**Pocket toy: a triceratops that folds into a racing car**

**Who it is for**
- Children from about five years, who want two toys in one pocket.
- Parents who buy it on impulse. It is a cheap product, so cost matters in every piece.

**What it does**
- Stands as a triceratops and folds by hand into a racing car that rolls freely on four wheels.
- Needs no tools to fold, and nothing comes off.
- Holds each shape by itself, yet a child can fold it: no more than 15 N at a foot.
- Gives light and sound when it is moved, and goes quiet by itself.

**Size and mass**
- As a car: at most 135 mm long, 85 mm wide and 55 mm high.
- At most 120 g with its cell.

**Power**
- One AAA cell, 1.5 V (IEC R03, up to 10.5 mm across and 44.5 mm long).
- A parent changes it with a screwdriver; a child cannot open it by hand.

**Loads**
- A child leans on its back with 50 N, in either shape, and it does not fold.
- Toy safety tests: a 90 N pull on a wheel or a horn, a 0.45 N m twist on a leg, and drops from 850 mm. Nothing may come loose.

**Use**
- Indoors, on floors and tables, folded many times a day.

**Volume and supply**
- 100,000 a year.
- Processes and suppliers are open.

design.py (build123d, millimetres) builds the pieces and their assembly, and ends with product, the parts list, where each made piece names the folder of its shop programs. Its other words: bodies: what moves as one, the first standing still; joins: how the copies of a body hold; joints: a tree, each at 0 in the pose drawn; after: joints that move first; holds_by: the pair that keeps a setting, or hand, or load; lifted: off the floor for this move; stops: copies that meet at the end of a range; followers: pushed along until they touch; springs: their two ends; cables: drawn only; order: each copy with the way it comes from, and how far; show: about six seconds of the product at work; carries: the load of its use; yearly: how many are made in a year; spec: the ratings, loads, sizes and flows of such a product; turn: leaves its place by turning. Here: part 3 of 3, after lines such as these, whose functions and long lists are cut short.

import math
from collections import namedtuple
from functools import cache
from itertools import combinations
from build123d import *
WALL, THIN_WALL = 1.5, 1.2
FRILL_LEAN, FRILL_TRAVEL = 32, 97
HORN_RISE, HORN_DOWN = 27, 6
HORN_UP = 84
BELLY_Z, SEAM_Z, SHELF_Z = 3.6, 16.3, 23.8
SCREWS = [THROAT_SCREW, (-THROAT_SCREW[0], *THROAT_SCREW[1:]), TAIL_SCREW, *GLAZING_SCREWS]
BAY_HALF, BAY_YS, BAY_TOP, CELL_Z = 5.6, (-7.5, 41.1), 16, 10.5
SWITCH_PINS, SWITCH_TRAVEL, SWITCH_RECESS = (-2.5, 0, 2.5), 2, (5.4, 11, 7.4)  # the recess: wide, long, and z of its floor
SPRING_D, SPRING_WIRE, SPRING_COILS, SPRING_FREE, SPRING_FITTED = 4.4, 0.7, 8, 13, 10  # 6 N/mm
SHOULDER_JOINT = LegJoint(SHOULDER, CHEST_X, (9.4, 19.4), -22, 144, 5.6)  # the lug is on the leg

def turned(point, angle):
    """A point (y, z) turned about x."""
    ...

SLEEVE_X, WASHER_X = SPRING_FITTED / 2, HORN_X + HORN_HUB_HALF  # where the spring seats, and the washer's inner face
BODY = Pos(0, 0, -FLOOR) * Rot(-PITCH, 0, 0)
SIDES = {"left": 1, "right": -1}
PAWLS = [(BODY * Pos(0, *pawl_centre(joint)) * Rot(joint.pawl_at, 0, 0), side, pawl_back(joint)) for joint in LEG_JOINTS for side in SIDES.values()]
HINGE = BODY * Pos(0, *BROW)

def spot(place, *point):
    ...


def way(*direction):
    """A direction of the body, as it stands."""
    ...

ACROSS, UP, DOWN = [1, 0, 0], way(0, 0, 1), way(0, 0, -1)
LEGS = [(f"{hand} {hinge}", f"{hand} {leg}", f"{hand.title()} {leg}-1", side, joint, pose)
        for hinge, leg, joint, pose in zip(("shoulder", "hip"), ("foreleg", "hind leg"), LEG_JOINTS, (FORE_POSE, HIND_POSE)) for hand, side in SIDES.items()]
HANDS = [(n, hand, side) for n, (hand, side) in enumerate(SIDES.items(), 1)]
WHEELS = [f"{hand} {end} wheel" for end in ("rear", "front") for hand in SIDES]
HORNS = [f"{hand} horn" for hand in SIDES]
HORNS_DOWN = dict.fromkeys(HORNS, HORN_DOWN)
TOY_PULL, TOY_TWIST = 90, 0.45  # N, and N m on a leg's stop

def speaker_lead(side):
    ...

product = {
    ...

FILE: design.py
    "followers": [
        *({"joint": f"{hinge} pawl", "between": [f"Pawl-{n}", copy], "toward": -1} for n, (hinge, _, copy, *_) in enumerate(LEGS, 1)),
        *({"joint": f"{hand} washer", "between": [f"Click washer-{n}", "Frill-1"], "toward": -1} for n, hand, _ in HANDS),
        *({"joint": f"{hand} sleeve", "between": [f"Click sleeve-{n}", f"Horn-{n}"], "toward": -1} for n, hand, _ in HANDS),
    ],
    "springs": [
        *({"copy": f"Detent spring-{n}", "from": ["body", spot(axis, side * (x - SPRING_FITTED), 0, 0)], "to": [f"{hinge} pawl", spot(axis, side * x, 0, 0)]}
          for n, ((hinge, *_), (axis, side, x)) in enumerate(zip(LEGS, PAWLS), 1)),
        {"copy": "Detent spring-5", "from": ["right sleeve", spot(HINGE, -SLEEVE_X, 0, 0)], "to": ["left sleeve", spot(HINGE, SLEEVE_X, 0, 0)]},
    ],
    # Supply: one AAA cell, 1.5 V and 0.25 A at the most, through the two contacts and the slide switch, all soldered to the board.
    # A bought module on the board steps it up to 3.3 V, 0.07 A, for the sound chip, five red lamps and the speaker's driver.
    # A shake switch starts light and sound; the chip sleeps after half a minute. The only wires are the speaker's two, 30 AWG.
    "cables": [speaker_lead(side) for side in SIDES.values()],
    "order": [
        {"put": ["Chassis-1"]},
        *({"put": [f"{piece}-{n}", f"{piece}-{n + 2}"], "from": [side, 0, 0], "travel": 25} for n, _, side in HANDS for piece in ("Detent spring", "Pawl")),
        # Each leg gets its wheel and pins under a straight press, is pushed in against its pawl, and is locked from above.
        *(step for n, (_, leg, copy, side, joint, _) in enumerate(LEGS, 1) for step in (
            {"group": leg, "steps": [{"put": [copy]}, *({"put": [f"{piece}-{n}"], "from": [side, 0, 0], "travel": 30}
                                                        for piece in ["Wheel", "Wheel pin", *["Shoulder pin"] * (joint is SHOULDER_JOINT)])]},
            {"put": [f"@{leg}"], "from": [side, 0, 0], "travel": 30},
            {"put": [f"Clip-{n}" if joint is SHOULDER_JOINT else f"Keeper-{n - 2}"], "from": UP, "travel": 20})),
        {"group": "board", "steps": [{"put": ["Board-1"]}, {"put": ["Switch-1", "Switch knob-1"], "from": DOWN, "travel": 10}]},
        {"put": ["@board"], "from": UP, "travel": 35},
        {"put": ["Short screw-1", "Short screw-2"], "from": UP, "travel": 25},
        {"put": ["Plus contact-1", "Minus contact-1"], "from": DOWN, "travel": 25},
        # The head's hinge is threaded on a jig's pilot pin and pinched at the horns. The frill slides on along its ridges,
        # and the frill pin drives the pilot out.
        {"group": "top", "steps": [
            {"put": ["Body shell-1"]},
            {"put": ["Speaker-1", "Glazing-1", "Face insert-1"], "from": DOWN, "travel": 40},
            {"put": ["Click sleeve-1"], "from": ACROSS, "travel": 30},
            *({"put": [copy], "from": [-1, 0, 0], "travel": 40} for copy in ("Detent spring-5", "Click sleeve-2")),
            *({"put": [f"{piece}-{n}"], "from": [side, 0, 0], "travel": 25} for piece in ("Horn", "Click washer") for n, _, side in HANDS),
            {"put": ["Frill-1"], "from": way(0, *turned((-1, 0), -FRILL_LEAN)), "travel": 50},
            {"put": ["Frill pin-1"], "from": [-1, 0, 0], "travel": 60}]},
        {"put": ["@top"], "from": UP, "travel": 45},
        {"put": [f"Body screw-{n + 1}" for n in range(len(SCREWS))], "from": DOWN, "travel": 40},
        {"put": ["Cell-1", "Screw retainer-1", "Screw retainer-2"], "from": DOWN, "travel": 20},
        {"put": ["Battery door-1"], "turn": {"at": spot(BODY, 0, BAY_YS[1] + THIN_WALL, BELLY_Z + WALL), "axis": ACROSS, "angle": 12}, "path": [way(0, -2.2, -0.4), way(0, 0, -15)]},
        {"put": ["Short screw-3", "Short screw-4"], "from": DOWN, "travel": 15},
    ],
    "show": [
        {"move": {"switch": SWITCH_TRAVEL}, "light": True, "seconds": 0.3},
        {"move": dict.fromkeys(HORNS, -HORN_UP / 2), "seconds": 0.5},
        {"move": HORNS_DOWN, "seconds": 0.5},
        {"move": {"frill": FRILL_TRAVEL}, "seconds": 0.8},
        {"move": {hinge: -pose for hinge, *_, pose in LEGS}, "seconds": 1.4},
        {"move": dict.fromkeys(WHEELS, -720), "seconds": 1.4, "steady": True},
        {"move": {hinge: 0 for hinge, *_ in LEGS}, "seconds": 1.2},
        {"move": {"frill": 0}, "seconds": 0.7},
        {"move": dict.fromkeys(HORNS, 0), "seconds": 0.3},
    ],
    # The loads are the pull and the twist of the toy standards.
    "spec": {"grams": 90, "volts": 1.5, "use": "toy", "drop_mm": 850, "loads": [
        *({"on": wheel, "newtons": TOY_PULL, "way": ACROSS} for wheel in ("Wheel-1", "Wheel-3")),
        {"on": "Horn-1", "newtons": TOY_PULL, "way": way(0, *turned((-1, 0), -HORN_RISE))},
        *({"joint": hinge, "newton_metres": TOY_TWIST} for hinge in ("left shoulder", "left hip")),
    ]},
    # A child's hand that leans on its back. As it stands, that presses the hips onto their stops, and asks at most 0.08 N m of
    # each shoulder's detent; in the car it asks 0.05 of the hips', and the shoulders lie on their stops.
    "carries": [{"on": ["Body shell-1"], "newtons": 50}],
}
